Subject: Total-exhaust safety cabinet on a stand

We equip hospital and university laboratories. Some of them handle infectious samples together with small amounts of toxic, volatile chemicals. They need a one-person Class II biosafety cabinet of the total-exhaust kind, on a height-adjustable stand. We expect to sell 400 a year. It is a mid-priced product: buyers compare prices, but only among cabinets that pass.

Off its stand, the cabinet must go through a doorway of 900 x 2,100 mm. It then stands against a wall, in a bay 1,550 mm wide under a 3 m ceiling, and weighs 310 kg at most with its stand. Filters must come out at the front. Inside we need 1,100 mm of width. The work surface sits around 850 mm high, adjustable over at least 150 mm in steps of 30 mm or less; this is set when staff change, not daily. Seated users need 400 mm of knee depth. It must stand on a 10° slope.

The window gives a working opening of at least 175 mm and opens to 500 mm for loading. It stays where it is left and moves with 35 N or less.

Air follows NSF/ANSI 49: inflow of at least 0.5 m/s, downflow of 0.25 to 0.5 m/s, filters holding 99.99% at 0.3 µm, and a casing tight at 500 Pa. The building draws up to 1,250 m³/h through a duct of 254 mm bore. If that fails, the downflow must stop and an alarm sound. For gas decontamination the exhaust is shut by hand, with 30 N at most.

The work surface carries 20 kg, holds a 3 litre spill and lifts out for wiping with ethanol. We also need two 115 V, 60 Hz sockets for 600 W together, a 3/8 NPT drain and service tap, a germicidal lamp that cannot light with the window open, and a low shelf for 8 kg.

Our maker is a sheet-metal and welding shop. It cannot toughen glass, and will pay for only a few simple tools.

---

## What the air and the doorway fix

The duct allows 1,250 m³/h. I take 1,130 m³/h (0.314 m³/s) of exhaust and 0.18 m³/s of downflow. The difference, 0.134 m³/s, enters at the front. Through an opening 1,232 wide and about 200 high that is 0.134 / 0.246 = 0.54 m/s.

The other load cases are:
- 20 kg on the tray
- the sash's own weight
- filter clamping at 400 N a rod
- 280 kg, my mass estimate, on four legs
- a 10° tilt

## Where two filters and a blower go

The building fan pulls the dirty air under the tray and through slots in a rear baffle, then up behind it. Dirty spaces are therefore under suction, and leaks run inward. The supply blower handles only room air, drawn through a prefilter on the roof.

| Choice | Taken | Rejected, and why |
|---|---|---|
| Exhaust filter | Under the roof, left of the blower | On the roof: the blower's scroll still needs the room below, so the cabinet grows by the filter and its gasket, 1,843 + 296 = 2,139 mm. The door is 2,100 |
| Sash balance | Two steel weights on cables | Gas springs: their force changes by about a quarter of 157 N over the stroke. Balanced at mid-travel, the sash is 20 N out at each end, more than the 17 N of friction that holds it |
| Stand height | Tube in tube, cross-bolted | Electric columns: they cost more, for a height that is seldom changed |
| Tray | Pressed in one stroke | Folded and welded: four corners to grind clean on every tray |

The front leans back 10°. This gives head room: 500 mm up the slope, the pane is 87 mm further back.

## A sash that stays put

The pane is 1,266 x 800 x 6 toughened glass: 1.266 x 0.8 x 0.006 x 2,500 = 15.2 kg, or about 16.2 kg with hangers and handles. Along the slope it pulls 16.2 x 9.81 x cos 10° = 157 N. Each weight is a 50 x 70 x 289 steel bar, about 8 kg with its eye bolt, so the two balance the pane.

They run in the 70 mm hollows between liner and side panels. Each hangs from two cables, side by side over one pulley. Both pulleys are pinned to one axle, which helps to keep the pane level.

Friction holds the height. The pane presses on its tracks with 28 N; at a coefficient of 0.3 that gives 8 N. The axle carries about 314 N; at 0.2, on a 6 mm radius against the pulley's 42.5, that gives 9 N. Together they make about 17 N.

Two sensors watch one weight. The upper one sees it only near the shut position and feeds the UV relay's coil, so an open sash leaves the lamp dark.

## Filters that seal and still come out

Both HEPA filters have 6 mm gaskets squeezed to 4. Four rods draw the plenum down on the supply filter until its lugs land on 85 mm sleeves, so nobody can overtighten it. Turned back from the work zone, they lift it by 15 mm. Four tie rods from the roof draw a cradle up under the exhaust filter. With the sash shut, and the dress panel, the bolted covers and the supply filter's two front stops off, the slackened filters slide out forward.

The hood narrows from the exhaust filter to a 252 mm collar, which enters the 254 mm duct. The flow sensor reads up to 5 m/s, so it sits in the hood, at about 3 m/s, and not in the collar, at 6.4. When the flow falls by a tenth, the controller stops the blower and sounds the alarm.

A quarter-turn disc shuts the collar. Its foam lip stands 0.8 mm over the bore and presses with about 35 N all round. At a friction of 0.6 that is 35 x 0.6 x 79.5 / 104 = 16 N at the lever.

## A stand that carries the walls

Legs of 38 mm slide in 45 mm posts with a 39 mm bore. Eight holes at 25.4 mm give 177.8 mm of adjustment. If two legs took all 280 kg, each M8 cross bolt would carry 1,370 N over two sections: 1,370 / 73 = 19 MPa.

The liner's side walls stand 27 mm inside the top rails. A 5 mm plate on each rail reaches in under them.

## Materials and processes at 400 a year

| Pieces | Material | Process | What it asks |
|---|---|---|---|
| Liner, baffle, filter shelf, hood | 304, 1.5 mm | Laser, brake, TIG | Bend radius of one thickness or more, welded corners, 6 mm coves in the work zone, a 1° crease in the trough |
| Tray | 304, 1.5 mm | Laser-cut blank, one press stroke | Shallow dish, large radii |
| Grille, diffuser, towel catch | 304, 1.5 and 1.2 mm | Turret punch, brake | Repeated slots, clear of bends |
| Side and dress panels, plenum, the stand's shelf and back panel | DC01, 1.2 mm | Laser, brake or roll, powder coat | Flanges for stiffness |
| Stand frame and legs | S235 tube and plate | Saw, drill, laser, weld, coat | Stock tubes that nest |
| Corner posts, handles; tracks | 6063; PVC | Extrude, saw | Even sections |
| Post caps | ABS | Injection mould | 1° draft |
| Pane | Soda-lime glass | Cut, drill; toughened outside | No work after toughening |
| Pulleys | Acetal | Turn | Rod stock |
| Blower key's snap dome | Spring steel 301, 0.07 mm | Press | Shallow crown |

Bought: HEPA filters, prefilter, EC motor and wheel, valves, sockets, lamps and ballasts, sensors, display, keypad, fasteners.

## Order of assembly

1. Weld and coat the stand's ends; bolt in the back panel, legs and shelf.
2. Weld the liner with its baffle, shelf, hood and guides; bolt it to the stand.
3. Fit valves, sockets, weights and sensors.
4. Clamp the exhaust filter, then the supply filter under its plenum and blower; close the covers.
5. Fit diffuser, wiper, UV tube, towel catch, tray and grille.
6. Fit tracks, pane, axle, pulleys and cables.
7. Fit corner posts, electronics and lamps; hang the panels; test.

## Check against the brief

| Target | Verdict |
|---|---|
| Doorway 900 x 2,100 | Met: about 802 deep over pins and post caps, 1,898 high with the drain valve |
| Bay 1,550, ceiling 3 m | Met: 1,386 over screw heads; 2,719 at the top setting |
| 310 kg | Estimated at 280; to be weighed |
| Filters out at the front | Met: 610 and 1,118 wide, through openings of 772 and 1,188 |
| Inside width 1,100 | Met: 1,232 between the walls, 1,116 at the service valve |
| Work height | Met: 768 to 946, steps of 25.4 |
| Knee depth 400 | Met: 444 from the grille's nose to the shelf, and 744 - 280 - 47 = 417 at the drain valve, 250 mm right of the middle. Halfway back in the trough, 100 mm further forward, the valve would leave only 317. So the drain sits behind the middle, and the floor falls to its line by 1 in 100 from front and back |
| 10° slope | To be tested. Feet stand 720 apart; a mass centre midway may be up to 360 / tan 10° = 2,040 high |
| Openings 175 and 500 | Met: about 198 and 555, measured upright |
| Sash 35 N, stays put | About 17 N worked; to be tested |
| Inflow 0.5 m/s | 0.54 worked; to be tested |
| Downflow 0.25 to 0.5 m/s | 0.36 at the diffuser, but only 0.27 on average 100 mm above the sash's edge; to be tested |
| 99.99% at 0.3 µm | H14 filters chosen; installed leak test to do |
| 500 Pa | To be tested |
| Exhaust 1,250 m³/h, 254 duct | Met: 1,130; 252 collar |
| Stop and alarm | To be tested; the control board is drawn without its components, the alarm's sounder and the UV relay among them, and its circuit has to be drawn first |
| Damper 30 N | 16 N worked at the lever; to be tested |
| Tray 20 kg, 3 litres, lifts out | Met for a load spread across the tray: about 22 MPa, where 304 yields at about 210. For a load on small feet it isn't shown: the floor's local bending is to be worked out. It holds 4.3 litres and weighs 7 kg |
| Sockets 600 W | Their shared 7 A breaker allows 805 W; the control board's relay and tracks are to be tested |
| 3/8 NPT drain and tap | Met |
| UV dark when open | Interlock to be tested |
| Shelf 8 kg | Met: about 92 MPa in its front flange, where DC01 yields at 140 or more |
| Mid price | To be costed |
| A few simple tools | Not shown: the tray's press tool, the caps' moulds, the dome's punch and the dies for post, handle and track must be priced and put to the maker |

Weak spots that stay open:
- The downflow has little margin. More of it needs more exhaust, and only 120 m³/h is left. If the test finds too little, both must be raised within that.
- With a single cable a side, a break would leave the sash 78 N out of balance, free to slide shut. So each side has two. Their end fittings aren't in the model yet; each cable needs its own. In plain tension either can hold alone: 78 N on about 2.5 mm² of wire is 31 MPa, of some 1,500. Bending over the pulley adds to that, so the cable's fatigue life has to be worked out. The two on a side share a hanger and an eye bolt. A broken cable is hidden by the side panel, so the yearly service looks at all four. If both on a side break, the guide's floor has to catch the weight, which a drop test must prove.
- Weights and cables are reached from the sides. The bay leaves 82 mm there, so the cabinet must be drawn out for that work. The buyer has yet to say whether this can be done every year.
- The damper lever is over 2.4 m up, and the exhaust filter's clamp rods are turned from the roof. A step would give no guard against a fall, so for both the manual prescribes a service platform about 1 m high with a guard rail. The laboratory has to have one at hand, which is still to be asked.

Release waits for every test, sum, drawing, price and answer named above.

design.py (build123d, millimetres) builds the pieces and their assembly, and ends with product, the parts list, where each made piece names the folder of its shop programs. Its other words: bodies: what moves as one, the first standing still; joins: how the copies of a body hold; joints: a tree, each at 0 in the pose drawn; stops: copies that meet at the end of a range; couples: gears, screws, belts and cables; cables: drawn only; order: each copy with the way it comes from, and how far; show: about six seconds of the product at work; bends: pressed aside as the other moves; carries: the load of its use; yearly: how many are made in a year; spec: the ratings, loads, sizes and flows of such a product. Part 1 of 4:

FILE: design.py
"""Class II biosafety cabinet, 4 ft, total exhaust, on a telescoping stand."""
from itertools import pairwise
from math import atan2, ceil, cos, degrees, hypot, pi, radians, sin, sqrt, tan

from build123d import *


RIGHT, REAR, UP = Vector(1, 0, 0), Vector(0, 1, 0), Vector(0, 0, 1)
LEFT, FORE, DOWN = -RIGHT, -REAR, -UP
SIDES = (-1, 1)
ON = (Align.CENTER, Align.CENTER, Align.MIN)
CUT = Mode.SUBTRACT
FLIP = Rot(180, 0, 0)

# Stand
STAND, STEP = 825.5, 25.4
POST, POST_WALL, POST_FOOT, TUBE_R = 45, 3, 265, 3
POST_X, FRONT_POST_Y, REAR_POST_Y = 664, -745, -25
RAIL, TOP_RAIL, TUBE_WALL, RAIL_TOP = 40, 20, 2, 408
RAIL_PLATE, PLATE_T = 80, 5  # on each top rail; it reaches in under the liner's wall
RAIL_LENGTH, RAIL_Y = REAR_POST_Y - FRONT_POST_Y - POST, (REAR_POST_Y + FRONT_POST_Y) / 2
LEG, FOOT, LEG_PLATE, SPACER = 38, 34, 12, (8.4, 13, 20)
LEG_TOP, LEG_STEPS = 570, range(-5, 3)  # eight heights, 698.5 to 876.3
LEG_BOLT, PANEL_BOLT, PANEL_TOP, PANEL_HALF = 490, 712, 725, 680
PANEL_Y, SHELF_FRONT = REAR_POST_Y - POST / 2, -300

# Cabinet: y from its back, z from its underside. On the leaning front, n goes inward and s up the slope.
WIDTH, HEIGHT, INSIDE, FRONT_Y, SLOPE = 1379, 1561, 1232, -735, 10
T, SKIN = 1.5, 1.2  # 16 gauge stainless, 18 gauge coated steel; bends have one thickness of radius
WALL, EDGE, TOP = INSIDE / 2, WIDTH / 2 - SKIN, HEIGHT - SKIN
OUTER, INSET = WALL + T, 2 * T
FLANGE = 70  # the hollow behind each side panel
FLOOR, ROOF = 5, 1490
LIP_N, LIP_TOP, TOE_S, FLANGE_S = -22, 46, 56, (60, 1470)
BAFFLE_Y, COVE, COVE_TOP = -130, 6, 745
LEDGE, CATCH_TOE = 24, -40  # the baffle's foot is bent forward under the tray
HEADER_S, SHELF_S, CHANNEL_N, DUCT = 815, 888, 45, (30, 25)
BOX_X, BOX_S = 200, 1150  # wall and floor of the exhaust box
FRAME_N, WIPER_GAP, WIPER_T = 11, 1.5, 2  # the front frame stands back, so that its studs clear a bowed pane
RIM, COVER_GAP, FOAM = 22, 2.7, 4  # on the studs' shoulders, the covers squeeze their gaskets by a third
COVER_S, STUD_PITCH = (SHELF_S - 27, 1534), 140  # foot and top of the covers

# Work zone
TRAY_HALF, TRAY_Y, TRAY_TOP, DISH, TRAY_RIM, TRAY_SKIRT = 610, (-598, -133), 80, 10, 36, 10
TRAY_SIZE = (2 * TRAY_HALF, TRAY_Y[1] - TRAY_Y[0])
GRILLE_TOP, GRILLE_CROWN, NOSE, GRILLE_PITCH, GRILLE_SLOTS = 78, -690, (-744, 54), 13, 92
VALVE_Y, VALVE_Z, VALVE_HUB, NPT = -605, 303, 50, 17.1  # 3/8 NPT
PORT_Y, PORT_Z, PORT_D, PORT_SEAT = -178, 133, 50, (38, 13)
PORT_BORE, PLUG_D, PLUG_T, SLIT = 32, 41, 15, 0.5
PORT_BOX, PORT_BOX_Y, BLEED_D = (130, 76, 56), -150, 20  # the room between the two plugs is under the return duct's suction
DOOR_Y, DOOR_Z, DOOR, DOOR_GAP = -367, 405, (88, 118), 1.2
OUTLET_BOX, OUTLET_OFF = (108, 124, 42), -6  # deep enough for a plug, its bottom level with the sill
POD_Y, POD_Z, POD, POD_FLARE, SCREEN = -570, 437, (130, 80, 22), 14, (96, 56)
UV_Z, UV_STANDOFF, UV_LENGTH, LAMP_LENGTH = 708, 28, 894, 1199  # T8 tubes with G13 pins
CONDUIT, CONDUIT_LEG, CONDUIT_R = (12, 1), 24, 36
SUPPORT_Y = (-550, -290)
DRAIN_X, DRAIN_Y, COUPLING, PILOT = 250, -280, 16, 22  # behind the knees, and just behind the tray's supports
FALL = 0.01  # of the trough's floor, from front and back to the drain's line

# Sash
PANE, GLASS, PANE_N = (1266, 800), 6, -14
SHUT_S, SASH_S, OPEN_S = 63, 279, 641  # lower edge: shut, at the 203 working opening, fully open
HANDLE_X, HANDLE_S, HANDLE = 365, 17, (75, 26, 18)
TRACK_X, TRACK_WALL, PLAY, BUMPER = OUTER + 0.5, 3, 1.5, (15, 13)
TRACK_END, STOP_D = 21, 4.8  # past the pane's travel: a bumper, and a screw across the slot behind it
SLOT_X, TRACK_FOOT = PANE[0] / 2 + PLAY, 659
CAP_S, CAP_H, CAP_T, DRESS_S = SHUT_S - TRACK_END, 30, 2.5, 790
TRACK_LENGTH = OPEN_S + PANE[1] + TRACK_END - CAP_S
PAD, HANGER_T, HANGER_X, HANGER_DROP = 5, 6, (430, 580), 30
CABLE_X, CABLE_D, PULLEY_R, AXLE_D, AXLE_S = 644.5, 2.4, 42.5, 12, 1538
CABLE_PITCH = 10  # two cables on each side, either able to hold alone
CABLE_N, HUB_X, CROSS_PIN_X = PANE_N - PAD - HANGER_T / 2, 622.5, 630
SHIMS = (AXLE_D + 0.1, 18, 2)  # 0 to 5 at each end take up the welded liner's width, and leave 1 of end float
WEIGHT, WEIGHT_TOP, GUIDE_Z, GUIDE_PLAY = (50, 70, 289), 1187, (520, 1200, 1425), 2
PANE_HOLE, EYE_DEPTH = 10, 16
SENSOR_Z = (WEIGHT_TOP + SASH_S - SHUT_S, WEIGHT_TOP - 8)  # half covered when shut; covered up to the working height
SENSOR_D, SENSOR_STUD, SENSOR_SHIFT = 12.3, 20, 8  # slots let each be set on test

# Corner posts and dress panel
FACE_START, FACE_WIDTH, FACE_TURN, POST_T = (636, -19), 63, 50, 2.5
POST_PORTS = ((676.5, -44), (676.5, -11.5))  # screw ports
STRIP_S, STRIP, KEYS, KEY_S, KEY_PITCH, ROCKER_S = 390, (38, 476), 7, 183, 33, 74
STRIP_T, TICK = 1, 16
KEY_D, KEY_TOP = 14, 2.3
KEY_TRAVEL, PIP, RING_BORE = 0.5, (3, 0.3), 12
DOME_D, DOME_T, DOME_RISE, DOME_SEAT = 14, 0.07, 0.45, 0.3
PIN_D, PIN_DEPTH, RIB_X, HOOK = 4, 16, 680, 8  # the dress panel stands on two pins, and its ribs hook behind the liner's flanges
LEAD_S, LEAD_X = 520, 668  # leads leave the posts here
DRESS_HALF, DRESS_N, DRESS_APEX, DRESS_Y, DRESS_R, DRESS_LAP = 687, -82, (-131, 1180), -535, 2650, -423
LIGHT_X, LIGHT_N = 658, -64
PANEL_N, LAMP_N, LAMP_S, LAMP_PITCH, HOLDER = -27, -58, 850, 40, 14
BRACKET_N, LAMP_WAY_S = -33, 920

# Air
EXHAUST_X, EXHAUST_Y = -158, -215
HOOD, HOOD_FLARE = (276, 276, 172), (132, 48)
COLLAR_D, COLLAR_H, DAMPER_Z, SHAFT_D, BOSS = 252, 181, 50, 10, 10  # the male end for a 10 in duct, bore 254
LEVER, LEVER_T, LOCK_R = 118, 3, 16
BOSS_HOLE, DISC_D, SEAL_T, SEAL_R = 14, 230, 3, (102, COLLAR_D / 2 - SKIN + 0.8)
EXHAUST_FILTER, SUPPLY_FILTER, FILTER_RIM = (610, 381, 292), (1118, 381, 75), 20
GASKET, SQUEEZED, FILTER_N = 6, 4, 225
CRADLE_T, CRADLE_LIP, CLAMP_X, CLAMP_Y, TIE_ROD, ROOF_BAR = 2, 20, 320, 180, 350, 8
PROBE = (10, 100, 30)  # the flow sensor: across, into the hood, out of it
PLENUM_S, PLENUM_LIP = 1100, 19
PLENUM = (SUPPLY_FILTER[0] - 2 * PLENUM_LIP, SUPPLY_FILTER[1] - 2 * PLENUM_LIP, PLENUM_S - SHELF_S - SUPPLY_FILTER[2] - 2 * SQUEEZED)
LUG, LUG_T, LIFT_X, LIFT_PITCH, LIFT_ROD = (44, 100, 88), 3, 568, 230, 135
LOCK_NUT, LIFT_STOP = 9.2, (8.4, 13, 85)  # the lugs land on sleeves when the gaskets are squeezed
LUG_S = SHELF_S + LOCK_NUT + LIFT_STOP[2]
FAN_X, FAN_N, FAN_S, SCROLL_W, WHEEL_D, INLET_D = 433, 125, 1270, 170, 220, 186
SCROLL = [(-45, PLENUM_S - FAN_S), (-45, -125), (140, -125), (140, 165), (-195, 165), (-195, PLENUM_S - FAN_S)]
MOUNT_R, MOUNT, SPIDER_T, MOTOR, MOTOR_BOLTS = 128, 30, 3, (130, 104), 48
INTAKE_X, INTAKE_Y, INTAKE, INTAKE_RISE = 290, -222, (212, 392, 30), 40
PREFILTER, CARD_RIM = (205, 385, 47), 10  # 2.3 m/s on its face at 0.18 m3/s of downflow

# Electronics module
MODULE, MODULE_Y = (214, 300, 106), -265
BOARD, BOARD_AT, STANDOFF = (124, 170, 1.6), (18, 5), 8
BOARD_HOLES = [(i * 57, j * 80) for i in SIDES for j in SIDES] + [(-12, 24), (56, 20)]
TERMINAL_Y, TERMINAL_PITCH, TERMINALS = 77, 7.5, {"outlets": -38, "mains": -6, "blower": 11, "lamps": 28, "UV": 45}
SOCKETS = {"12 V": (-44, -76), "keypad": (-22, -76), "display": (8, -76), "speed": (30, -76),
           "shut": (48, 8), "high": (48, -6), "flow": (48, -20), "reset": (48, -34)}
BALLAST, SUPPLY = (241, 33, 25, 226), (78, 51, 28, 55)  # sizes, and the pitch of their holes
LID_PLAY = 0.3  # room for the powder
BREAKER, INLET = (27, 12, 36), (32, 24, 22)  # IEC 60320 C20 cut-out
WAY_Y, WAY_Z, TRUNK_Y, GROMMET_D, BUSH_D, ENTRY_D, CLIP_R = -65, 1525, -110, 32, 10, 50, 17

SIN, COS = sin(radians(SLOPE)), cos(radians(SLOPE))


def lean(n, s):
    """The cabinet's y and z of a place on the leaning front."""
    return FRONT_Y + s * SIN + n * COS, s * COS - n * SIN


def front(z, n):
    """Where a plane n behind the front reaches the height z."""
    return lean(n, (z + n * SIN) / COS)


def trough(y):
    """The height of the trough's underside, lowest at the drain."""
    return FLOOR + FALL * abs(y - DRAIN_Y)


def baffle_n(s):
    """How far behind the front the baffle stands."""
    return (BAFFLE_Y - FRONT_Y - s * SIN) / COS


def at(x, y, z, way=UP, along=None):
    """A place whose z points the given way."""
    return Location(Plane((x, y, z), x_dir=along, z_dir=way))


def around(middle, size):
    return middle - size / 2, middle + size / 2


def post_face(side, s):
    """A place on the inward-turned face of a corner post."""
    turn = radians(FACE_TURN)
    out = Vector(-side * sin(turn), -cos(turn), 0)
    return at(side * (FACE_START[0] + FACE_WIDTH / 2 * cos(turn)), FACE_START[1] - FACE_WIDTH / 2 * sin(turn), s, out, UP.cross(out))


def rim_places(outline):
    """Evenly along each side of a cover, in the middle of its gasket."""
    corners = [Vector(p) for p in outline]
    lefts = [UP.cross(b - a).normalized() for a, b in pairwise(corners + corners[:1])]
    inner = [p + (u + v) * (RIM - 1) / 2 for p, u, v in zip(corners, lefts[-1:] + lefts, lefts)]
    sides = [(a, b - a, ceil((b - a).length / STUD_PITCH)) for a, b in pairwise(inner + inner[:1])]
    return [at(p.X, COVER_N, p.Y, FORE) for a, run, count in sides for p in (a + run * k / count for k in range(count))]


CAB = Pos(0, 0, STAND)
LEAN = Pos(0, FRONT_Y, 0) * Rot(-SLOPE, 0, 0)
FACE = CAB * LEAN
AXLE_N = CABLE_N + PULLEY_R
AXLE_Y, AXLE_Z = lean(AXLE_N, AXLE_S)
WEIGHT_Y = AXLE_Y + PULLEY_R
GUIDE_X, GUIDE_HALF = CABLE_X + WEIGHT[0] / 2 + GUIDE_PLAY, WEIGHT[1] / 2 + GUIDE_PLAY
COVER_N, DUCT_S = FRAME_N - COVER_GAP - T, SHELF_S - T - DUCT[1]
DUCT_MID, DUCT_BORE = DUCT_S + DUCT[1] / 2, (DUCT[0] - 5, DUCT[1] - 6)
DUCT_LENGTH, AXLE_HALF = baffle_n(DUCT_MID) - CHANNEL_N, CABLE_X + 10
DUCT_X, LAMP_X = WALL - DUCT[0] / 2, LAMP_LENGTH / 2 + 0.5 + HOLDER
CRADLE_Z = ROOF - T - SQUEEZED - EXHAUST_FILTER[2]
POST_TIP = (FACE_START[0] + FACE_WIDTH * cos(radians(FACE_TURN)), FACE_START[1] - FACE_WIDTH * sin(radians(FACE_TURN)))
POST_LINE = [FACE_START, POST_TIP, (EDGE, -60), (EDGE, 0), (TRACK_FOOT + 2, 0)]
LEDGE_Z, CONDUIT_Y = TRAY_TOP - DISH - T - 1, BAFFLE_Y + CONDUIT_LEG + CONDUIT_R
CONDUIT_X = UV_LENGTH / 2 + 0.5 + HOLDER / 2
CONDUIT_RUN = OUTER + 8 - CONDUIT_X - CONDUIT_R
CATCH = [(CATCH_TOE, trough(CATCH_TOE) + 2 * T + 0.5), (BAFFLE_Y - 1, LEDGE_Z - T), (BAFFLE_Y - LEDGE, LEDGE_Z - T)]
CATCH_SLOPE = (Vector(0, *CATCH[0]) - Vector(0, *CATCH[1])).normalized()
LEVER_Y = -COLLAR_D / 2 - BOSS - LEVER_T
EXHAUST_COVER = [(-WALL + 1, BOX_S), (BOX_X, BOX_S), (BOX_X, COVER_S[1]), (-WALL + 1, COVER_S[1])]
PLENUM_COVER = [(-WALL + 1, COVER_S[0]), (WALL - 1, COVER_S[0]), (WALL - 1, COVER_S[1]),
                (BOX_X + 1, COVER_S[1]), (BOX_X + 1, BOX_S - 1), (-WALL + 1, BOX_S - 1)]

# Places on the stand; the post bolts are cross pins, and their lock nuts only close the legs' play
CORNERS = [(side * POST_X, y) for y in (FRONT_POST_Y, REAR_POST_Y) for side in SIDES]
POST_BOLTS = [at(side * POST_X, y, z, FORE) for side in SIDES
              for y, z in ((FRONT_POST_Y - POST / 2, LEG_BOLT), (PANEL_Y - SKIN, LEG_BOLT), (PANEL_Y - SKIN, PANEL_BOLT))]
POST_WASHERS = [p * Pos(0, 0, -POST - SKIN * (p.position.Y > RAIL_Y)) * FLIP for p in POST_BOLTS]
SHELF_SCREWS = [at(side * POST_X, SHELF_FRONT + 20, RAIL_TOP + SKIN) for side in SIDES]
APRON_BOLTS = [at(side * 628, PANEL_Y - 2 * SKIN, RAIL_TOP + 17, FORE) for side in SIDES]

# Places in the cabinet
BASE_BOLTS = [at(side * POST_X, y, T) for side in SIDES for y in (-650, -120)]
PANEL_PINS = [at(side * 677, -T, z, REAR) for side in SIDES for z in (150, 780, 1410)]  # the side panels hook on at the back
SIDE_SCREWS = [at(side * WIDTH / 2, *lean(n, s), side * RIGHT) for side in SIDES for n, s in ((-18, 170), (-13, 1410))]
DRESS_SCREWS = [at(side * 672, DRESS_LAP - 15, HEIGHT) for side in SIDES]
DRESS_NUTS = [p * Pos(0, 0, -SKIN - T) * FLIP for p in DRESS_SCREWS]
CATCH_STUDS = [at(x, BAFFLE_Y - LEDGE + 9, LEDGE_Z, DOWN) for x in (-560, -180, 180, 560)]
SUPPORTS = [Pos(x, sum(SUPPORT_Y) / 2, trough(sum(SUPPORT_Y) / 2) + T) for x in (-500, 2, 500)]
TRAY = Pos(0, sum(TRAY_Y) / 2, TRAY_TOP)
KNOBS = [Pos(side * (TRAY_HALF - 20), -TRAY_SIZE[1] / 2 + 20, 0) for side in SIDES]
VALVE_AT, VALVE_LEVER = at(WALL, VALVE_Y, VALVE_Z, LEFT, UP), at(WALL - VALVE_HUB, VALVE_Y, VALVE_Z, FORE, UP)
DRAIN = Pos(DRAIN_X, DRAIN_Y, FLOOR - COUPLING) * Rot(0, 180, 0)
DRAIN_LEVER = at(DRAIN_X, DRAIN_Y, FLOOR - COUPLING - 22, FORE, RIGHT)
DOORS = [at(side * WALL, DOOR_Y, DOOR_Z, side * RIGHT, REAR) for side in SIDES]
HINGE_AT = (DOOR[0] / 2 - 6, 0, T + 4)
OUTLET_BOXES = [p * Pos(OUTLET_OFF, 0, T + OUTLET_BOX[2]) * FLIP for p in DOORS]
OUTLET_SCREWS = [Pos(-8, side * 48.4, T) for side in SIDES]  # NEMA 5-15 duplex
HINGE_SCREWS = [Pos(HINGE_AT[0] - OUTLET_OFF - 10, side * 30, 0) * FLIP for side in SIDES]  # bedded in sealant
POD_AT = at(WALL - POD[2], POD_Y, POD_Z, RIGHT, REAR)
PORTS = [at(WALL, PORT_Y, PORT_Z, LEFT), at(OUTER + PORT_BOX[2], PORT_Y, PORT_Z, RIGHT)]
PORT_BOX_AT = at(OUTER + PORT_BOX[2], PORT_BOX_Y, PORT_Z, LEFT, REAR)
BLEED = at(WALL, BAFFLE_Y + 26, PORT_Z - (PORT_BOX[1] - BLEED_D) / 2 + 2, RIGHT)  # it also drains the box
UV_HOLDERS = [at(side * (UV_LENGTH / 2 + 0.5), BAFFLE_Y - UV_STANDOFF, UV_Z, side * RIGHT, REAR) for side in SIDES]
UV_SCREWS = [p * at(UV_STANDOFF - 3, 0, HOLDER + 7, LEFT) for p in UV_HOLDERS]
UV_LEADS = [p * at(UV_STANDOFF, 0, HOLDER / 2, LEFT) for p in UV_HOLDERS]
CONDUITS = [Pos(side * CONDUIT_X, BAFFLE_Y, UV_Z) * Rot(0, 90 - 90 * side, 0) for side in SIDES]
WAYS = [at(side * OUTER, WAY_Y, WAY_Z, side * RIGHT) for side in SIDES]
PIPE_WAY, PORT_WAY = at(CABLE_X, 0, VALVE_Z, REAR), at(WIDTH / 2, PORT_Y, PORT_Z, RIGHT)  # for the valve's pipe and the port's cords
CLIPS = [at(side * OUTER, TRUNK_Y, z, side * RIGHT, REAR) for side in SIDES for z in (560, 1440)]
EARTH = at(WALL, -30, 1535, LEFT)
GUIDES = [Pos(0, WEIGHT_Y, 0) * Rot(0, 0, turn) for turn in (180, 0)]
SENSORS = [Pos(CABLE_X, GUIDE_HALF + T, z) * at(0, 0, 0, REAR, RIGHT) for z in SENSOR_Z]
SENSOR_STUDS = [p * Pos(0, SENSOR_STUD, -T) for p in SENSORS]
EXHAUST = Pos(EXHAUST_X, EXHAUST_Y, 0)
CLAMPS = [Pos(x, y, 0) for x in (-CLAMP_X, CLAMP_X) for y in (-CLAMP_Y, CLAMP_Y)]
COLLAR = EXHAUST * Pos(0, 0, ROOF + HOOD[2])
DAMPER = COLLAR * Pos(0, 0, DAMPER_Z)
BOSSES = [at(0, side * COLLAR_D / 2, 0, side * REAR) for side in SIDES]
HANDLE_AT = at(0, LEVER_Y, 0, FORE, LEFT)
LOCK = HANDLE_AT * Pos(0, LOCK_R, -LEVER_T)
TEST_PORT, TAP = (Rot(0, 0, turn) * at(HOOD[0] / 2 - T + flare * 0.3, 0, T + (HOOD[2] - T) * 0.3, Vector(HOOD[2] - T, 0, -flare)) * Pos(0, 0, T)
                  for turn, flare in ((90, HOOD_FLARE[1]), (180, HOOD_FLARE[0])))
GLANDS = [at(OUTER, -250, 1250, RIGHT), COLLAR * FLIP * TAP]  # for the motor's leads and the flow sensor

# Places on the leaning front
TRACKS = [Pos(0, 0, CAP_S + TRACK_LENGTH / 2) * Rot(0, turn, 0) for turn in (180, 0)]
TRACK_SCREWS = [at(649, -TRACK_WALL, k * 210, FORE) for k in (-3, -1, 1, 3)]
BUMPERS = [at(side * (SLOT_X - BUMPER[0] / 2), PANE_N + GLASS + 0.5, s, FORE, RIGHT)
           for s in (SHUT_S - BUMPER[1] / 2, OPEN_S + PANE[1] + BUMPER[1] / 2) for side in SIDES]
STOP_SCREWS = [at(side * (SLOT_X - BUMPER[0] / 2), PANE_N - 0.5 - TRACK_WALL, s, FORE)
               for s in (SHUT_S - BUMPER[1] - STOP_D / 2, OPEN_S + PANE[1] + BUMPER[1] + STOP_D / 2) for side in SIDES]
STOP_HOLES = [TRACKS[1].inverse() * p for p in STOP_SCREWS[1::2]]
POST_SCREWS = [at(side * LEAD_X, T, s, REAR) for side in SIDES for s in (120, 430, 740)]
LEAD_WAYS = [at(side * LEAD_X, T, LEAD_S, REAR) for side in SIDES]
LAMP_WAYS = [at(side * LEAD_X, T, LAMP_WAY_S, REAR) for side in SIDES]
CAP_SCREWS = [at(side * x, n, CAP_S - CAP_T, DOWN) for side in SIDES for x, n in POST_PORTS]
DRESS_PINS = [Pos(side * POST_PORTS[0][0], POST_PORTS[0][1], DRESS_S) for side in SIDES]
SASH = at(0, PANE_N + GLASS, SASH_S, FORE, RIGHT)
HANGERS = [Pos(0, PANE[1] - HANGER_DROP, GLASS + PAD + HANGER_T / 2) * Rot(0, turn, 0) for turn in (180, 0)]
HANGER_SCREWS = [Pos(side * x, PANE[1] - HANGER_DROP, 0) * FLIP for side in SIDES for x in HANGER_X]
COVER_NUTS = rim_places(EXHAUST_COVER) + rim_places(PLENUM_COVER)  # on weld studs, so that no hole passes the gaskets
DIFFUSER_STUDS = [at(side * DUCT_X, n, DUCT_S, DOWN) for side in SIDES for n in (100, 400)]
RETAINERS = [Pos(x * (SUPPLY_FILTER[0] / 2 + 0.3), FILTER_N + n * (SUPPLY_FILTER[1] / 2 + 0.3), SHELF_S) * Rot(0, 0, turn)
             for x, n, turn in ((-0.6, -1, 180), (0.6, -1, 180), (-1, 0, 90), (1, 0, -90), (0, 1, 0))]  # the front two are screwed
RETAINER_SCREWS = [p * Pos(0, 14, T) for p in RETAINERS[:2]]
RETAINER_NUTS = [p * Pos(0, 0, -2 * T) * FLIP for p in RETAINER_SCREWS]  # blind, as the sash channel under them is dirty
LIFTS = [(side, n) for side in SIDES for n in around(FILTER_N, LIFT_PITCH)]
# Captive rods, turned from the work zone with the diffuser off, draw the plenum down or lift it by 15
LIFT_RODS = [Pos(side * LIFT_X, n, SHELF_S) for side, n in LIFTS]
LIFT_SEATS = [p * Pos(0, 0, -T - LUG_T) * FLIP for p in LIFT_RODS]
FAN = at(FAN_X, FAN_N, FAN_S, FORE, RIGHT)
MOUNTS = [Rot(0, 0, turn) * Pos(MOUNT_R, 0, 2 * SKIN) for turn in (90, 210, 330)]
MOTOR_AT = Pos(0, 0, 2 * SKIN + MOUNT)
MOTOR_SCREWS = [Rot(0, 0, turn) * Pos(MOTOR_BOLTS, 0, 0) for turn in (90, 210, 330)]
LAMP_HOLDERS = [at(side * (LAMP_X - HOLDER), LAMP_N, LAMP_S, side * RIGHT, FORE) for side in SIDES]
LAMP_SCREWS = [p * Pos(0, side * 8, HOLDER + T) for p in LAMP_HOLDERS for side in SIDES]

# Places in the electronics module
BOX = Pos(WALL - MODULE[0] / 2, MODULE_Y, ROOF)
BOX_HALF, BOX_DEEP = MODULE[0] / 2, MODULE[1] / 2
UNITS = [(at(SKIN - BOX_HALF, 0, z, RIGHT, REAR), BALLAST) for z in (26, 68)]
UNITS += [(at(-15, SKIN - BOX_DEEP, 36, REAR, RIGHT), SUPPLY)]
BALLAST_STUDS = [p * Pos(side * size[3] / 2, 0, -SKIN) for p, size in UNITS[:2] for side in SIDES]
UNIT_SCREWS = [p * Pos(side * size[3] / 2, 0, -SKIN) * FLIP for p, size in UNITS[2:] for side in SIDES]
BREAKERS = [at(x, -BOX_DEEP, 90, FORE, RIGHT) for x in (25, 75)]
INLET_AT, OUTWAY = at(65, BOX_DEEP, 70, REAR, RIGHT), at(10, BOX_DEEP, 45, REAR)
BOARD_POSTS = [Pos(*BOARD_AT) * Pos(x, y) for x, y in BOARD_HOLES]
BOX_EARTHS = [Pos(85, 118, 0), Pos(55, 125, 0)]  # the first takes the inlet's earth alone
BOX_SCREWS = [at(BOX_HALF + T, y, 45, RIGHT) for y in (-80, 100)]
LID_SCREWS = [at(side * (BOX_HALF + LID_PLAY + SKIN), y, MODULE[2] - 10, side * RIGHT) for side in SIDES for y in (-100, 100)]
BOX_NUTS = [p * Pos(0, 0, -SKIN - t) * FLIP for places, t in ((BOX_SCREWS, T), (LID_SCREWS, LID_PLAY + SKIN)) for p in places]

# Earth studs on the covers over mains terminals: side panels, module lid
PANEL_EARTHS = [CAB * at(side * EDGE, -170, 1380, side * LEFT) for side in SIDES]
PANEL_EARTHS += [CAB * BOX * at(85, 0, MODULE[2] + SKIN, DOWN)]


# ---- Features
def block(x, y, z, mode=Mode.ADD):
    """A block between two limits on each axis."""
    with Locations((min(x), min(y), min(z))):
        Box(*(max(span) - min(span) for span in (x, y, z)), align=Align.MIN, mode=mode)


def rod(place, d, length, mode=Mode.ADD):
    with Locations(place):
        Cylinder(d / 2, length, align=ON, mode=mode)


def holes(places, d, depth=5, frame=Pos()):
    with Locations([frame * place for place in places]):
        Hole(d / 2, depth)


def window(u, v, radius=3, mode=CUT):
    """A rounded rectangle between two limits each way, in a sketch."""
    with Locations((sum(u) / 2, sum(v) / 2)):
        RectangleRounded(max(u) - min(u), max(v) - min(v), radius, mode=mode)


def turned(profile):
    """A half section of (r, z), revolved."""
    with BuildPart() as piece:
        with BuildSketch(Plane.XZ):
            Polygon(*profile, align=None)
        revolve(axis=Axis.Z)
    return piece.part


def band(points, t, radii=None):
    """The section of a bent sheet: the points follow one face, with the metal on their left; radii are inside."""
    near = [Vector(p) for p in points]
    lefts = [UP.cross(b - a).normalized() for a, b in pairwise(near)]
    far = [p + (u + v) * (t / (1 + u.dot(v))) for p, u, v in zip(near, lefts[:1] + lefts, lefts + lefts[-1:])]
    bends = list(zip(radii or [t] * len(near), (u.cross(v).Z > 0 for u, v in pairwise(lefts))))
    with BuildSketch() as section:
        with BuildLine():
            FilletPolyline(near, radius=[r + t * left for r, left in bends])
            FilletPolyline(far, radius=[r + t * (not left) for r, left in bends])
            Line(near[0], far[0])
            Line(near[-1], far[-1])
        make_face()
    return section.sketch


def folded(points, t, half, radii=None):
    """A sheet bent to a section in y and z, reaching half to each side."""
    with BuildPart() as sheet:
        with BuildSketch(Plane.YZ):
            add(band(points, t, radii))
        extrude(amount=half, both=True)
    return sheet.part


def flange(a, b, up, height, t=T, angle=90, radius=None):
    """A flange bent toward up from the edge a to b of a sheet's underside; seen from up, the sheet lies to its left."""
    edge, turn = Vector(b) - Vector(a), radians(angle)
    out, corner = edge.cross(up).normalized(), (t + (radius or t)) * tan(turn / 2)
    with BuildPart() as bent:
        with BuildSketch(Plane(b, x_dir=out, z_dir=-edge)):
            add(band([(-1, 0), (corner, 0), (corner + height * cos(turn), height * sin(turn))], t, [radius or t]))
        extrude(amount=edge.length)
    return bent.part


def pan(length, width, depth, t, flare=(0, 0)):
    """A sheet with four walls folded up, their corners closed for welding; flare is how far the rim stands out."""
    half = (length / 2 - t, width / 2 - t)
    tilt = [atan2(depth - t, out) for out in flare]
    back = [t * tan(angle / 2) for angle in tilt]
    with BuildPart() as box:
        Box(2 * (half[0] - back[0]), 2 * (half[1] - back[1]), t, align=ON)
        for quarter in range(4):
            i, j, spin = quarter % 2, 1 - quarter % 2, Rot(0, 0, 90 * quarter)
            x, y, slant = half[i] - back[i], half[j] - back[j], hypot(depth - t, flare[i])
            add(flange((x, -y, 0), (x, y, 0), UP, 2 * back[i] + 1, t, degrees(tilt[i])).moved(spin))
            ends = [(half[j] + flare[j] * d / slant - 0.1, d) for d in (back[i] + 0.5, slant)]
            with BuildSketch(Plane(spin * at(half[i], 0, t, (sin(tilt[i]), 0, -cos(tilt[i])), REAR))):
                Polygon(*ends, *[(-u, d) for u, d in ends[::-1]], align=None)
            extrude(amount=t)
    return box.part


def tube(w, h, wall, length):
    """Stock rectangular tube along z."""
    with BuildPart() as stock:
        with BuildSketch():
            RectangleRounded(w, h, TUBE_R + 1)
            RectangleRounded(w - 2 * wall, h - 2 * wall, TUBE_R + 1 - wall, mode=CUT)
        extrude(amount=length)
    return stock.part


def handed(piece, side):
    return piece if side > 0 else piece.mirror(Plane.YZ)


# ---- Stand
def make_post(heights=(LEG_BOLT,)):
    with BuildPart() as post:
        add(tube(POST, POST, POST_WALL, STAND - POST_FOOT))
        holes([at(0, 0, z - POST_FOOT, FORE) for z in heights], 9, POST)
    return post.part


def make_rear_post():
    return make_post((LEG_BOLT, PANEL_BOLT))


def rail_holes(height, screws):
    return [at(0, height / 2, PANEL_Y - p.position.Y, REAR * height) for p in screws if p.position.X > 0]


def make_rail(height, screws, d, depth):
    with BuildPart() as rail:
        add(tube(RAIL, height, TUBE_WALL, RAIL_LENGTH))
        holes(rail_holes(height, screws), d, depth)
    return rail.part


def make_low_rail():
    return make_rail(RAIL, SHELF_SCREWS, 3.8, TUBE_WALL)


def make_top_rail():
    """Spacers go in from below, so that the base bolts clamp the upper wall only."""
    with BuildPart() as rail:
        add(make_rail(TOP_RAIL, BASE_BOLTS, 9, TUBE_WALL))
        holes(rail_holes(-TOP_RAIL, BASE_BOLTS), SPACER[1] + 0.5, TUBE_WALL)
    return rail.part


def make_rail_plate():
    with BuildPart() as plate:
        with BuildSketch():
            window((POST_X + RAIL / 2 - RAIL_PLATE, POST_X + RAIL / 2), around(0, RAIL_LENGTH), 3, Mode.ADD)
        extrude(amount=-PLATE_T)
        holes(BASE_BOLTS[2:], 9, 2 * PLATE_T, Pos(0, -RAIL_Y, 0))
    return plate.part


def make_leg():
    with BuildPart() as leg:
        add(tube(LEG, LEG, TUBE_WALL, LEG_TOP - FOOT - LEG_PLATE))
        holes([at(0, 0, LEG_BOLT - FOOT - LEG_PLATE + k * STEP, FORE) for k in LEG_STEPS], 9, LEG)
    return leg.part


def make_leg_plate():
    with BuildPart() as plate:
        with BuildSketch():
            RectangleRounded(LEG, LEG, TUBE_R + 1)
            Circle(6, mode=CUT)  # M12
        extrude(amount=LEG_PLATE)
    return plate.part


def make_back_panel():
    top, half = PANEL_TOP - 2 * SKIN, POST_X - POST / 2 - 4
    with BuildPart() as panel:
        block((-PANEL_HALF, PANEL_HALF), (PANEL_Y - SKIN, PANEL_Y), (RAIL_TOP + 2, top))
        add(flange((-half, PANEL_Y - SKIN, top), (half, PANEL_Y - SKIN, top), REAR, 25, SKIN))
        holes(POST_BOLTS, 9)
        holes(APRON_BOLTS, 6.6)
    return panel.part


def make_stand_shelf():
    rear, edge, half = PANEL_Y - 3 * SKIN, SHELF_FRONT + 2 * SKIN, POST_X - RAIL / 2 - 2
    with BuildPart() as shelf:
        block((-PANEL_HALF, PANEL_HALF), (edge, rear), (RAIL_TOP, RAIL_TOP + SKIN))
        add(flange((half, rear, RAIL_TOP), (-half, rear, RAIL_TOP), UP, 30, SKIN))
        add(flange((half, edge, RAIL_TOP + SKIN), (-half, edge, RAIL_TOP + SKIN), DOWN, 38, SKIN))
        holes(SHELF_SCREWS, 5.3)
        holes(APRON_BOLTS, 6.6)
    return shelf.part


# ---- Welded liner
def make_liner_shell():
    """Trough, back and roof in one sheet; a slight crease across the trough makes it fall to the drain."""
    past = FLOOR - 10 * FALL  # both slopes are drawn 10 beyond the crease, and cut there
    corner = front((FLOOR + FALL * (DRAIN_Y - front(0, LIP_N)[0])) / (1 + FALL * SIN / COS), LIP_N)
    with BuildPart() as fore:
        add(folded([front(LIP_TOP, LIP_N), corner, (DRAIN_Y + 10, past)], T, WALL, [2 * T]))
        split(bisect_by=Plane((0, DRAIN_Y, 0), z_dir=REAR), keep=Keep.BOTTOM)
    with BuildPart() as shell:
        add(folded([(DRAIN_Y - 10, past), (-INSET, trough(-INSET)), (-INSET, ROOF), front(ROOF, FRAME_N + T)], T, WALL, [2 * T, T]))
        block((-WIDTH, WIDTH), (DRAIN_Y - 20, DRAIN_Y), (0, 20), CUT)
        add(fore.part)
        with BuildSketch(Plane.XY.offset(ROOF)):
            window(around(EXHAUST_X, HOOD[0] + 2 * HOOD_FLARE[0] - 16), around(EXHAUST_Y, EXHAUST_FILTER[1] - 2 * FILTER_RIM), mode=Mode.ADD)
            window((BOX_X + 6, INTAKE_X + INTAKE[0] / 2 - 6), (INTAKE_Y - INTAKE[1] / 2 + 6, BAFFLE_Y - 6), mode=Mode.ADD)
        extrude(amount=-T, mode=CUT)
        holes(CLAMPS, 9, frame=EXHAUST * Pos(0, 0, ROOF))
        holes([Pos(DRAIN_X, DRAIN_Y, FLOOR)], PILOT + 0.1)
    return shell.part


def make_liner_side(side):
    """A side wall; its outward flanges frame the hollow for weight and wiring."""
    rear, top, reach = -INSET, TOP - INSET, EDGE - WALL - INSET
    toe = (front(INSET, LIP_N - 1), lean(LIP_N - 1, TOE_S), lean(INSET, TOE_S))
    folds = [((rear, INSET + 2), (rear, top - 2), FLANGE), ((rear - 2, top), (front(top, INSET)[0] + 2, top), FLANGE),
             (lean(INSET, FLANGE_S[1]), lean(INSET, FLANGE_S[0]), reach), ((FRONT_Y + 10, INSET), (rear - 2, INSET), FLANGE)]
    mine = lambda places: [p for p in places if p.position.X > 0]
    with BuildPart() as wall:
        with BuildSketch(Plane.YZ.offset(WALL)):
            Polygon((rear, INSET), (rear, top), front(top, INSET), *toe[::-1], align=None)
            window(around(DOOR_Y, DOOR[0] + 2 * DOOR_GAP), around(DOOR_Z, DOOR[1] + 2 * DOOR_GAP), 4)
            window(around(DOOR_Y - DOOR[0] / 2, 26), around(DOOR_Z, 26))
            if side > 0:
                window(around(POD_Y, SCREEN[0] + 18), around(POD_Z, SCREEN[1] + 18))
        extrude(amount=T)
        for a, b, height in folds:
            add(flange((WALL, *a), (WALL, *b), RIGHT, height))
        add(flange((WALL + reach, T, 1370), (WALL + reach, T, 1450), FORE, 24).moved(LEAN))  # tab for the side panel
        holes(mine(BASE_BOLTS), 9)
        holes(mine(SIDE_SCREWS), 3.3)
        holes(mine(PANEL_PINS), PIN_D)
        holes(mine(DRESS_NUTS), 5.4)
        holes(TRACK_SCREWS, 3.3, 6, LEAN * TRACKS[1])
        holes(mine(POST_SCREWS), 4.5, frame=LEAN)
        holes(mine(LEAD_WAYS + LAMP_WAYS), BUSH_D, frame=LEAN)
        holes([at(WALL, CONDUIT_Y, UV_Z, RIGHT)], CONDUIT[0] + 0.2)
        holes([at(WALL, AXLE_Y, AXLE_Z, RIGHT)], AXLE_D + 2)
        holes(WAYS[1:], GROMMET_D)
        if side > 0:
            holes([VALVE_AT], 17.5)
            holes([PIPE_WAY], GROMMET_D)
            holes(PORTS[:1], PORT_D + 0.2)
            holes([BLEED], BLEED_D)
            holes(GLANDS[:1], 16.5)
            holes(BOX_SCREWS, 4.5, frame=BOX)
    return handed(wall.part, side)


def make_baffle():
    """The work zone's rear wall, with coved corners and a ledge for the tray; behind it the return air rises to the exhaust box."""
    sill, rear = lean(baffle_n(BOX_S), BOX_S)[1] + 4, BAFFLE_Y + T
    x, foot, relief = WALL - COVE - T, LEDGE_Z + T, COVE_TOP + 2
    with BuildPart() as baffle:
        with BuildSketch(Plane.XZ.offset(-BAFFLE_Y)):
            Polygon((-x, foot), (x, foot), (x, relief), (WALL, relief), (WALL, ROOF - T), (BOX_X, ROOF - T), (BOX_X, sill),
                    (-WALL, sill), (-WALL, relief), (-x, relief), align=None)
            for rise, count in ((15, 12), (24, 11), (33, 12)):
                with Locations((0, TRAY_TOP + rise)), GridLocations(86, 0, count, 1):
                    SlotOverall(76, 3.5, mode=CUT)
            for side in SIDES:  # into the side ducts
                window(around(side * DUCT_X, DUCT_BORE[0]), around(lean(baffle_n(DUCT_MID), DUCT_MID)[1], DUCT_BORE[1]), 2)
        extrude(amount=-T)
        add(flange((2 - x, rear, foot), (x - 2, rear, foot), FORE, LEDGE + T))
        for side in SIDES:
            add(flange(*[(side * x, rear, z) for z in (foot + 2, COVE_TOP)[::side]], FORE, 3 * COVE, radius=COVE))
        holes(CATCH_STUDS, 4)
        holes(UV_SCREWS, 3.3, 6)
        holes(UV_LEADS, CONDUIT[0] + 0.2)
    return baffle.part


def make_conduit():
    """Leads a UV holder's cable through the return duct to the side hollow; it is welded gas-tight at both ends."""
    (d, wall), reach = CONDUIT, CONDUIT_LEG + CONDUIT_R
    with BuildPart() as conduit:
        with BuildLine():
            FilletPolyline((0, 0), (0, reach), (CONDUIT_R + CONDUIT_RUN, reach), radius=CONDUIT_R)
        with BuildSketch(Plane.XZ):
            Circle(d / 2)
            Circle(d / 2 - wall, mode=CUT)
        sweep()
    return conduit.part


def make_filter_shelf():
    corner = lean(baffle_n(SHELF_S - T), SHELF_S - T)
    with BuildPart() as shelf:
        add(folded([lean(FRAME_N + T, SHELF_S - T), corner, (BAFFLE_Y, corner[1] + 20)], T, WALL))
        with BuildSketch(Plane(LEAN).offset(SHELF_S)):
            window(around(0, SUPPLY_FILTER[0] - 2 * FILTER_RIM), around(FILTER_N, SUPPLY_FILTER[1] - 2 * FILTER_RIM), 15, Mode.ADD)
        extrude(amount=-T, mode=CUT)
        holes(RETAINER_NUTS, 5.4, frame=LEAN)
        holes(LIFT_RODS, 9, frame=LEAN)
    return shelf.part


def make_shelf_brace():
    """Closes a three-cornered section under the supply filter's rear gasket; the downflow follows its slope to the back wall."""
    n, top, s = FILTER_N + SUPPLY_FILTER[1] / 2 - FILTER_RIM, SHELF_S - 2 * T, DUCT_S + 2
    corner = lean(baffle_n(s), s)
    return folded([lean(n, top), lean(n + 12, top), corner, (BAFFLE_Y, corner[1] + 17)], T, WALL - DUCT[0])


def make_exhaust_box():
    """Floor and wall that part the dirty exhaust from the clean blower room."""
    s = BOX_S + T
    ends = (lean(FRAME_N + T, s), lean(baffle_n(s), s))
    with BuildPart() as box:
        with BuildSketch(Plane.YZ.offset(BOX_X)):
            Polygon(*ends, (BAFFLE_Y, ROOF - T), front(ROOF - T, FRAME_N + T), align=None)
        extrude(amount=T)
        add(flange((BOX_X + T, *ends[1]), (BOX_X + T, *ends[0]), LEFT, BOX_X + T + WALL))
    return box.part


def make_front_frame():
    x, roof = WALL - RIM, (ROOF - T + (FRAME_N + T) * SIN) / COS
    with BuildPart() as frame:
        with BuildSketch(Plane.XZ.offset(-FRAME_N)):
            window((-WALL, WALL), (HEADER_S, (TOP - 5) / COS), 1, Mode.ADD)
            window((-x, BOX_X - RIM), (BOX_S + RIM, roof))
            window((-x, x), (SHELF_S, BOX_S - RIM - 1))
            window((BOX_X + RIM + 1, x), (SHELF_S, roof))
        extrude(amount=-T)
    return frame.part


def make_sash_channel():
    with BuildPart() as channel:
        add(folded([(FRAME_N + T, HEADER_S), (CHANNEL_N, HEADER_S), (CHANNEL_N, SHELF_S - T)], T, WALL))
        with BuildSketch(Plane.XZ.offset(-CHANNEL_N)):
            for side in SIDES:
                window(around(side * DUCT_X, DUCT_BORE[0]), around(DUCT_MID, DUCT_BORE[1]), 2, Mode.ADD)
        with BuildSketch(Plane.XY.offset(HEADER_S)):
            with Locations((0, CHANNEL_N - 13)), GridLocations(96, 0, 12, 1):
                SlotOverall(60, 3)  # suction along the top of the sash
        extrude(amount=T, mode=CUT)
    return channel.part


def make_wiper():
    """Narrows the gap behind the pane without rubbing on it."""
    with BuildPart() as wiper:
        block(around(0, INSIDE - 2), (PANE_N + GLASS + WIPER_GAP, CHANNEL_N - 17), (-WIPER_T, 0))
    return wiper.part


def make_side_duct():
    """Leads suction from behind the baffle to the sash channel, and carries the diffuser."""
    with BuildPart() as duct:
        add(tube(*DUCT, T, DUCT_LENGTH + 10))
        split(bisect_by=Plane((0, 0, DUCT_LENGTH), z_dir=(0, -SIN, COS)), keep=Keep.BOTTOM)
    return duct.part


def make_tray_support():
    """It stands on its edge and is welded all round, so that no lap holds a spill."""
    height = TRAY_TOP - DISH - T - trough(sum(SUPPORT_Y) / 2) - T
    with BuildPart() as support:
        add(folded([(0, -5), (0, height - T), (30, height - T)], T, (SUPPORT_Y[1] - SUPPORT_Y[0]) / 2))
        lift = T * (hypot(1, FALL) - 1)  # a sloping sheet is thicker, measured upright
        split(bisect_by=Plane((0, 0, lift), z_dir=(FALL, 0, 1)), keep=Keep.TOP)  # its foot follows the floor's fall
    return support.part


def make_lift_bracket():
    """An angle between the filter shelf and a side duct; it takes the pull of two lift rods, 400 N each."""
    with BuildPart() as bracket:
        add(folded([(0, -20), (0, 0), (-40, 0)], LUG_T, LIFT_PITCH / 2 + 45))
        holes([Pos(x, LIFT_X + DUCT[0] - WALL) for x in around(0, LIFT_PITCH)], 9)
    return bracket.part


def make_lug():
    """A channel on the plenum; its gussets spread the lift rod's pull over the sheet."""
    reach, width, drop = LUG
    with BuildPart() as lug:
        add(folded([(width / 2, -drop), (width / 2, 0), (-width / 2, 0), (-width / 2, -drop)], LUG_T, reach))
        with BuildSketch(Plane.XZ):
            Polygon((0, 1), (0, -drop), (16, -drop), (16, -38), (reach, -12), (reach, 1), align=None)
        extrude(amount=width, both=True, mode=Mode.INTERSECT)
        holes([Pos(LIFT_X - PLENUM[0] / 2, 0, 0)], 9)
    return lug.part


def make_retainer():
    with BuildPart() as retainer:
        add(folded([(0, 24), (0, 0), (23, 0)], T, 40))
        holes([RETAINERS[0].inverse() * RETAINER_SCREWS[0]], 4.5)
    return retainer.part


def make_outlet_box():
    with BuildPart() as box:
        add(pan(*OUTLET_BOX, T))
        with BuildSketch():
            window(around(OUTLET_SCREWS[0].position.X, 33.6), around(0, 67), 0.5, Mode.ADD)
        extrude(amount=T, mode=CUT)
        holes(OUTLET_SCREWS, 4)
        holes(HINGE_SCREWS, 3.4)
    return box.part


def make_port_box():
    with BuildPart() as box:
        add(pan(*PORT_BOX, T))
        holes([Pos(PORT_Y - PORT_BOX_Y, 0)], PORT_D + 0.2)
    return box.part


def make_lamp_bracket():
    """From the liner's front flange it reaches round the sash's hanger to a lamp holder."""
    x = TRACK_FOOT + 3
    with BuildPart() as bracket:
        with BuildSketch():
            add(band([(x + 22, 0), (x, 0), (x, BRACKET_N), (LAMP_X, BRACKET_N), (LAMP_X, LAMP_N - 16)], T))
        extrude(amount=LAMP_PITCH, both=True)
        holes(LAMP_SCREWS[2:], 3.4, frame=Pos(0, 0, -LAMP_S))
    return bracket.part


def make_display_pod():
    with BuildPart() as pod:
        add(pan(*POD, T, (0, POD_FLARE)))
        with BuildSketch():
            RectangleRounded(*SCREEN, 1)
        extrude(amount=T, mode=CUT)
    return pod.part


def make_weight_guide():
    """Its floor, welded to the wall, catches the weight if both its cables let go."""
    y = GUIDE_HALF
    with BuildPart() as guide:
        with BuildSketch(Plane.XY.offset(GUIDE_Z[0])):
            add(band([(OUTER, y + 16), (OUTER, y), (GUIDE_X, y), (GUIDE_X, -y), (OUTER, -y), (OUTER, -y - 16)], T))
        extrude(amount=GUIDE_Z[2] - GUIDE_Z[0])
        block((GUIDE_X - 4, EDGE), (0, 2 * y), GUIDE_Z[1:], CUT)  # one leg goes on up to the upper sensor
        block((WALL, EDGE), (-2 * y, 0), GUIDE_Z[1:], CUT)
        add(flange((GUIDE_X + T, y - 4, GUIDE_Z[0]), (GUIDE_X + T, 4 - y, GUIDE_Z[0]), LEFT, GUIDE_X + T - OUTER))
        with BuildSketch(*[Plane(place) for place in SENSORS]):
            SlotOverall(SENSOR_D + SENSOR_SHIFT, SENSOR_D + 0.2, rotation=90)
        extrude(amount=-T, mode=CUT)
        holes(SENSOR_STUDS, 4)
    return guide.part


# ---- Work zone
def tray_form(t):
    """All that lies under a face t below the tray's top: a rim with a skirt round a shallow dish."""
    length, width = TRAY_SIZE
    with BuildPart() as form:
        with BuildSketch(Plane.XY.offset(-t)):
            RectangleRounded(length - 2 * t, width - 2 * t, 16 - t)
        extrude(amount=t - 40)
        fillet(form.edges().group_by(Axis.Z)[-1], 6 - t)
        rim = TRAY_RIM - t * tan(pi / 8)
        for inward, z in ((rim, -t), (rim + DISH, -t - DISH)):
            with BuildSketch(Plane.XY.offset(z)):
                RectangleRounded(length - 2 * inward, width - 2 * inward, TRAY_RIM + 40 - inward)
        loft(ruled=True, mode=CUT)
        flats = form.faces().filter_by(Plane.XY).sort_by(Axis.Z)
        fillet(flats[-1].inner_wires()[0].edges(), 8 - t)
        fillet(form.faces().filter_by(Plane.XY).sort_by(Axis.Z)[1].edges(), 6.5 + t)
    return form.part


def make_tray():
    with BuildPart() as tray:
        add(tray_form(0))
        add(tray_form(T), mode=CUT)
        split(bisect_by=Plane.XY.offset(-DISH - T - 0.5))
        holes(KNOBS, 4.5)
    return tray.part


KNOB, KNOB_THREAD = [(0, 0), (5, 0), (5, 10), (9, 13), (9, 17), (8, 18), (0, 18)], 9


def make_knob():
    with BuildPart() as knob:
        add(turned(KNOB))
        rod(Pos(), 4, KNOB_THREAD, CUT)  # M4
        rod(Pos(), 3.3, KNOB_THREAD + 2, CUT)
    return knob.part


def make_grille():
    """The curved armrest; it stands on its two legs in the trough, and takes all the inflow and a third of the downflow."""
    rear = TRAY_Y[0] - 3
    feet = [trough(y) + T for y in (rear - T, NOSE[0])]
    nose = Vector(0, GRILLE_CROWN - NOSE[0], GRILLE_TOP - NOSE[1]).normalized()
    with BuildPart() as grille:
        add(folded([(rear, feet[0]), (rear, GRILLE_TOP), (GRILLE_CROWN, GRILLE_TOP), NOSE, (NOSE[0], feet[1])], T, WALL - 2, [T, 120, 5]))
        with BuildSketch(Plane.XY.offset(GRILLE_TOP)):
            with Locations((0, rear - 33)), GridLocations(GRILLE_PITCH, 0, GRILLE_SLOTS, 1):
                SlotOverall(50, 9, rotation=90, mode=Mode.ADD)
        with BuildSketch(Plane(Vector(0, *NOSE) + nose * 19, x_dir=RIGHT, z_dir=RIGHT.cross(nose))):
            with GridLocations(GRILLE_PITCH, 0, GRILLE_SLOTS, 1):
                SlotOverall(18, 7, rotation=90)
        with BuildSketch(Plane((0, rear, 40), x_dir=RIGHT, z_dir=REAR)):
            with GridLocations(80, 0, 15, 1):
                Rectangle(71, 52)
        extrude(amount=-T, mode=CUT)
    return grille.part


def make_towel_catch():
    with BuildPart() as catch:
        add(folded(CATCH, T, WALL - 4.5))
        with BuildSketch(Plane(Vector(0, *CATCH[1]) + CATCH_SLOPE * 54, x_dir=RIGHT, z_dir=RIGHT.cross(CATCH_SLOPE))):
            with GridLocations(16, 0, 74, 1):
                SlotOverall(82, 12, rotation=90)
        extrude(amount=-T, mode=CUT)
        holes(CATCH_STUDS, 5.5)
    return catch.part

def make_diffuser():
    near, far = CHANNEL_N + 2, baffle_n(DUCT_S) - 2
    with BuildPart() as diffuser:
        add(folded([(far, DUCT_S - 13), (far, DUCT_S), (near, DUCT_S), (near, DUCT_S - 25)], SKIN, WALL - 2))
        with BuildSketch(Plane.XY.offset(DUCT_S)):
            with Locations((0, (near + far) / 2)), GridLocations(10, 79, 117, 5):
                SlotOverall(76, 3, rotation=90)  # their jets merge within 50
        extrude(amount=-SKIN, mode=CUT)
        holes(DIFFUSER_STUDS, 6)
    return diffuser.part


def make_outlet_cover():
    with BuildPart() as cover:
        with BuildSketch():
            RectangleRounded(*DOOR, 3)
            window(around(-DOOR[0] / 2, 16), around(0, 26))
        extrude(amount=T)
    return cover.part


PORT_RING = [(PORT_BORE / 2, -17), (PORT_D / 2, -17), (PORT_D / 2, 0), (28, 0), (28, 2), (27, 3), (PORT_BORE / 2, 3)]


def make_port_ring():
    with BuildPart() as ring:
        add(turned(PORT_RING))
        rod(Pos(0, 0, PORT_RING[-1][1]) * FLIP, *PORT_SEAT, CUT)  # the plug stops on this shoulder
    return ring.part


def make_port_plug():
    """Closed-cell neoprene. A finger in the slit hooks it out; a cord is laid into the slit, which the seat squeezes shut."""
    with BuildPart() as plug:
        with BuildSketch():
            Circle(PLUG_D / 2)
            with Locations((PLUG_D / 2 - 6, 0)):
                Rectangle(PLUG_D, SLIT, mode=CUT)
        extrude(amount=PLUG_T)
    return plug.part


# ---- Sash
def make_pane():
    with BuildPart() as pane:
        with BuildSketch():
            window(around(0, PANE[0]), (0, PANE[1]), 2, Mode.ADD)
        extrude(amount=GLASS)
        holes(HANGER_SCREWS, PANE_HOLE, 2 * GLASS)
    return pane.part


def make_handle():
    with BuildPart() as handle:
        with BuildSketch():
            add(band([(0, 0), (HANDLE[1], 0), (HANDLE[1], HANDLE[2]), (HANDLE[1] - 8, HANDLE[2])], 2.5, [1, 1]))
        extrude(amount=HANDLE[0] / 2, both=True)
    return handle.part


def make_hanger():
    with BuildPart() as hanger:
        with BuildSketch():
            window((HANGER_X[0] - 14, CABLE_X + 12), (-15, 25), 4, Mode.ADD)
        extrude(amount=HANGER_T / 2, both=True)
        holes([Pos(x, 0) for x in HANGER_X], 6)  # M6
        holes([Pos(x, 15) for x in around(CABLE_X, CABLE_PITCH)], 7)
    return hanger.part


def make_hanger_pad():
    with BuildPart() as pad:
        with BuildSketch():
            RectangleRounded(HANGER_X[1] - HANGER_X[0] + 28, 30, 4)
            with GridLocations(HANGER_X[1] - HANGER_X[0], 0, 2, 1):
                Circle(3.3, mode=CUT)
        extrude(amount=PAD)
    return pad.part


def make_track():
    """A plastic guide for the pane's edge, with a foot that is screwed to the liner."""
    w, rear, fore = TRACK_WALL, PANE_N + GLASS + 0.5, PANE_N - 0.5
    with BuildPart() as track:
        with BuildSketch():
            Polygon((TRACK_X, 0), (TRACK_X, rear), (SLOT_X, rear), (SLOT_X, fore), (TRACK_X, fore), (TRACK_X, fore - w),
                    (SLOT_X + w, fore - w), (SLOT_X + w, -w), (TRACK_FOOT, -w), (TRACK_FOOT, 0), align=None)
            window((TRACK_X + 2.5, SLOT_X + 0.5), (rear + 2.2, -2.2), 0.5)
        extrude(amount=TRACK_LENGTH / 2, both=True)
        holes(TRACK_SCREWS, 4.5)
        holes(STOP_HOLES, STOP_D - 1, w - fore)
    return track.part


def make_bumper():
    with BuildPart() as bumper:
        Box(*BUMPER, GLASS, align=ON)
    return bumper.part


def make_axle():
    with BuildPart() as axle:
        Cylinder(AXLE_D / 2, 2 * AXLE_HALF)
        holes([at(0, 0, side * CROSS_PIN_X, REAR) for side in SIDES], 3, AXLE_D)
    return axle.part


PULLEY = [(AXLE_D / 2 + 0.05, HUB_X - CABLE_X), (13, HUB_X - CABLE_X), (13, -9), (45, -9), (45, 9), (AXLE_D / 2 + 0.05, 9)]
GROOVE_W, GROOVE_D = 3, 2 * PULLEY_R - CABLE_D


def make_pulley():
    with BuildPart() as pulley:
        add(turned(PULLEY))
        for z in around(0, CABLE_PITCH):
            add(make_ring(GROOVE_D, 2 * GROOVE_D, GROOVE_W).moved(Pos(0, 0, z - GROOVE_W / 2)), mode=CUT)
        holes([at(0, 0, CROSS_PIN_X - CABLE_X, REAR)], 3, 20)
    return pulley.part
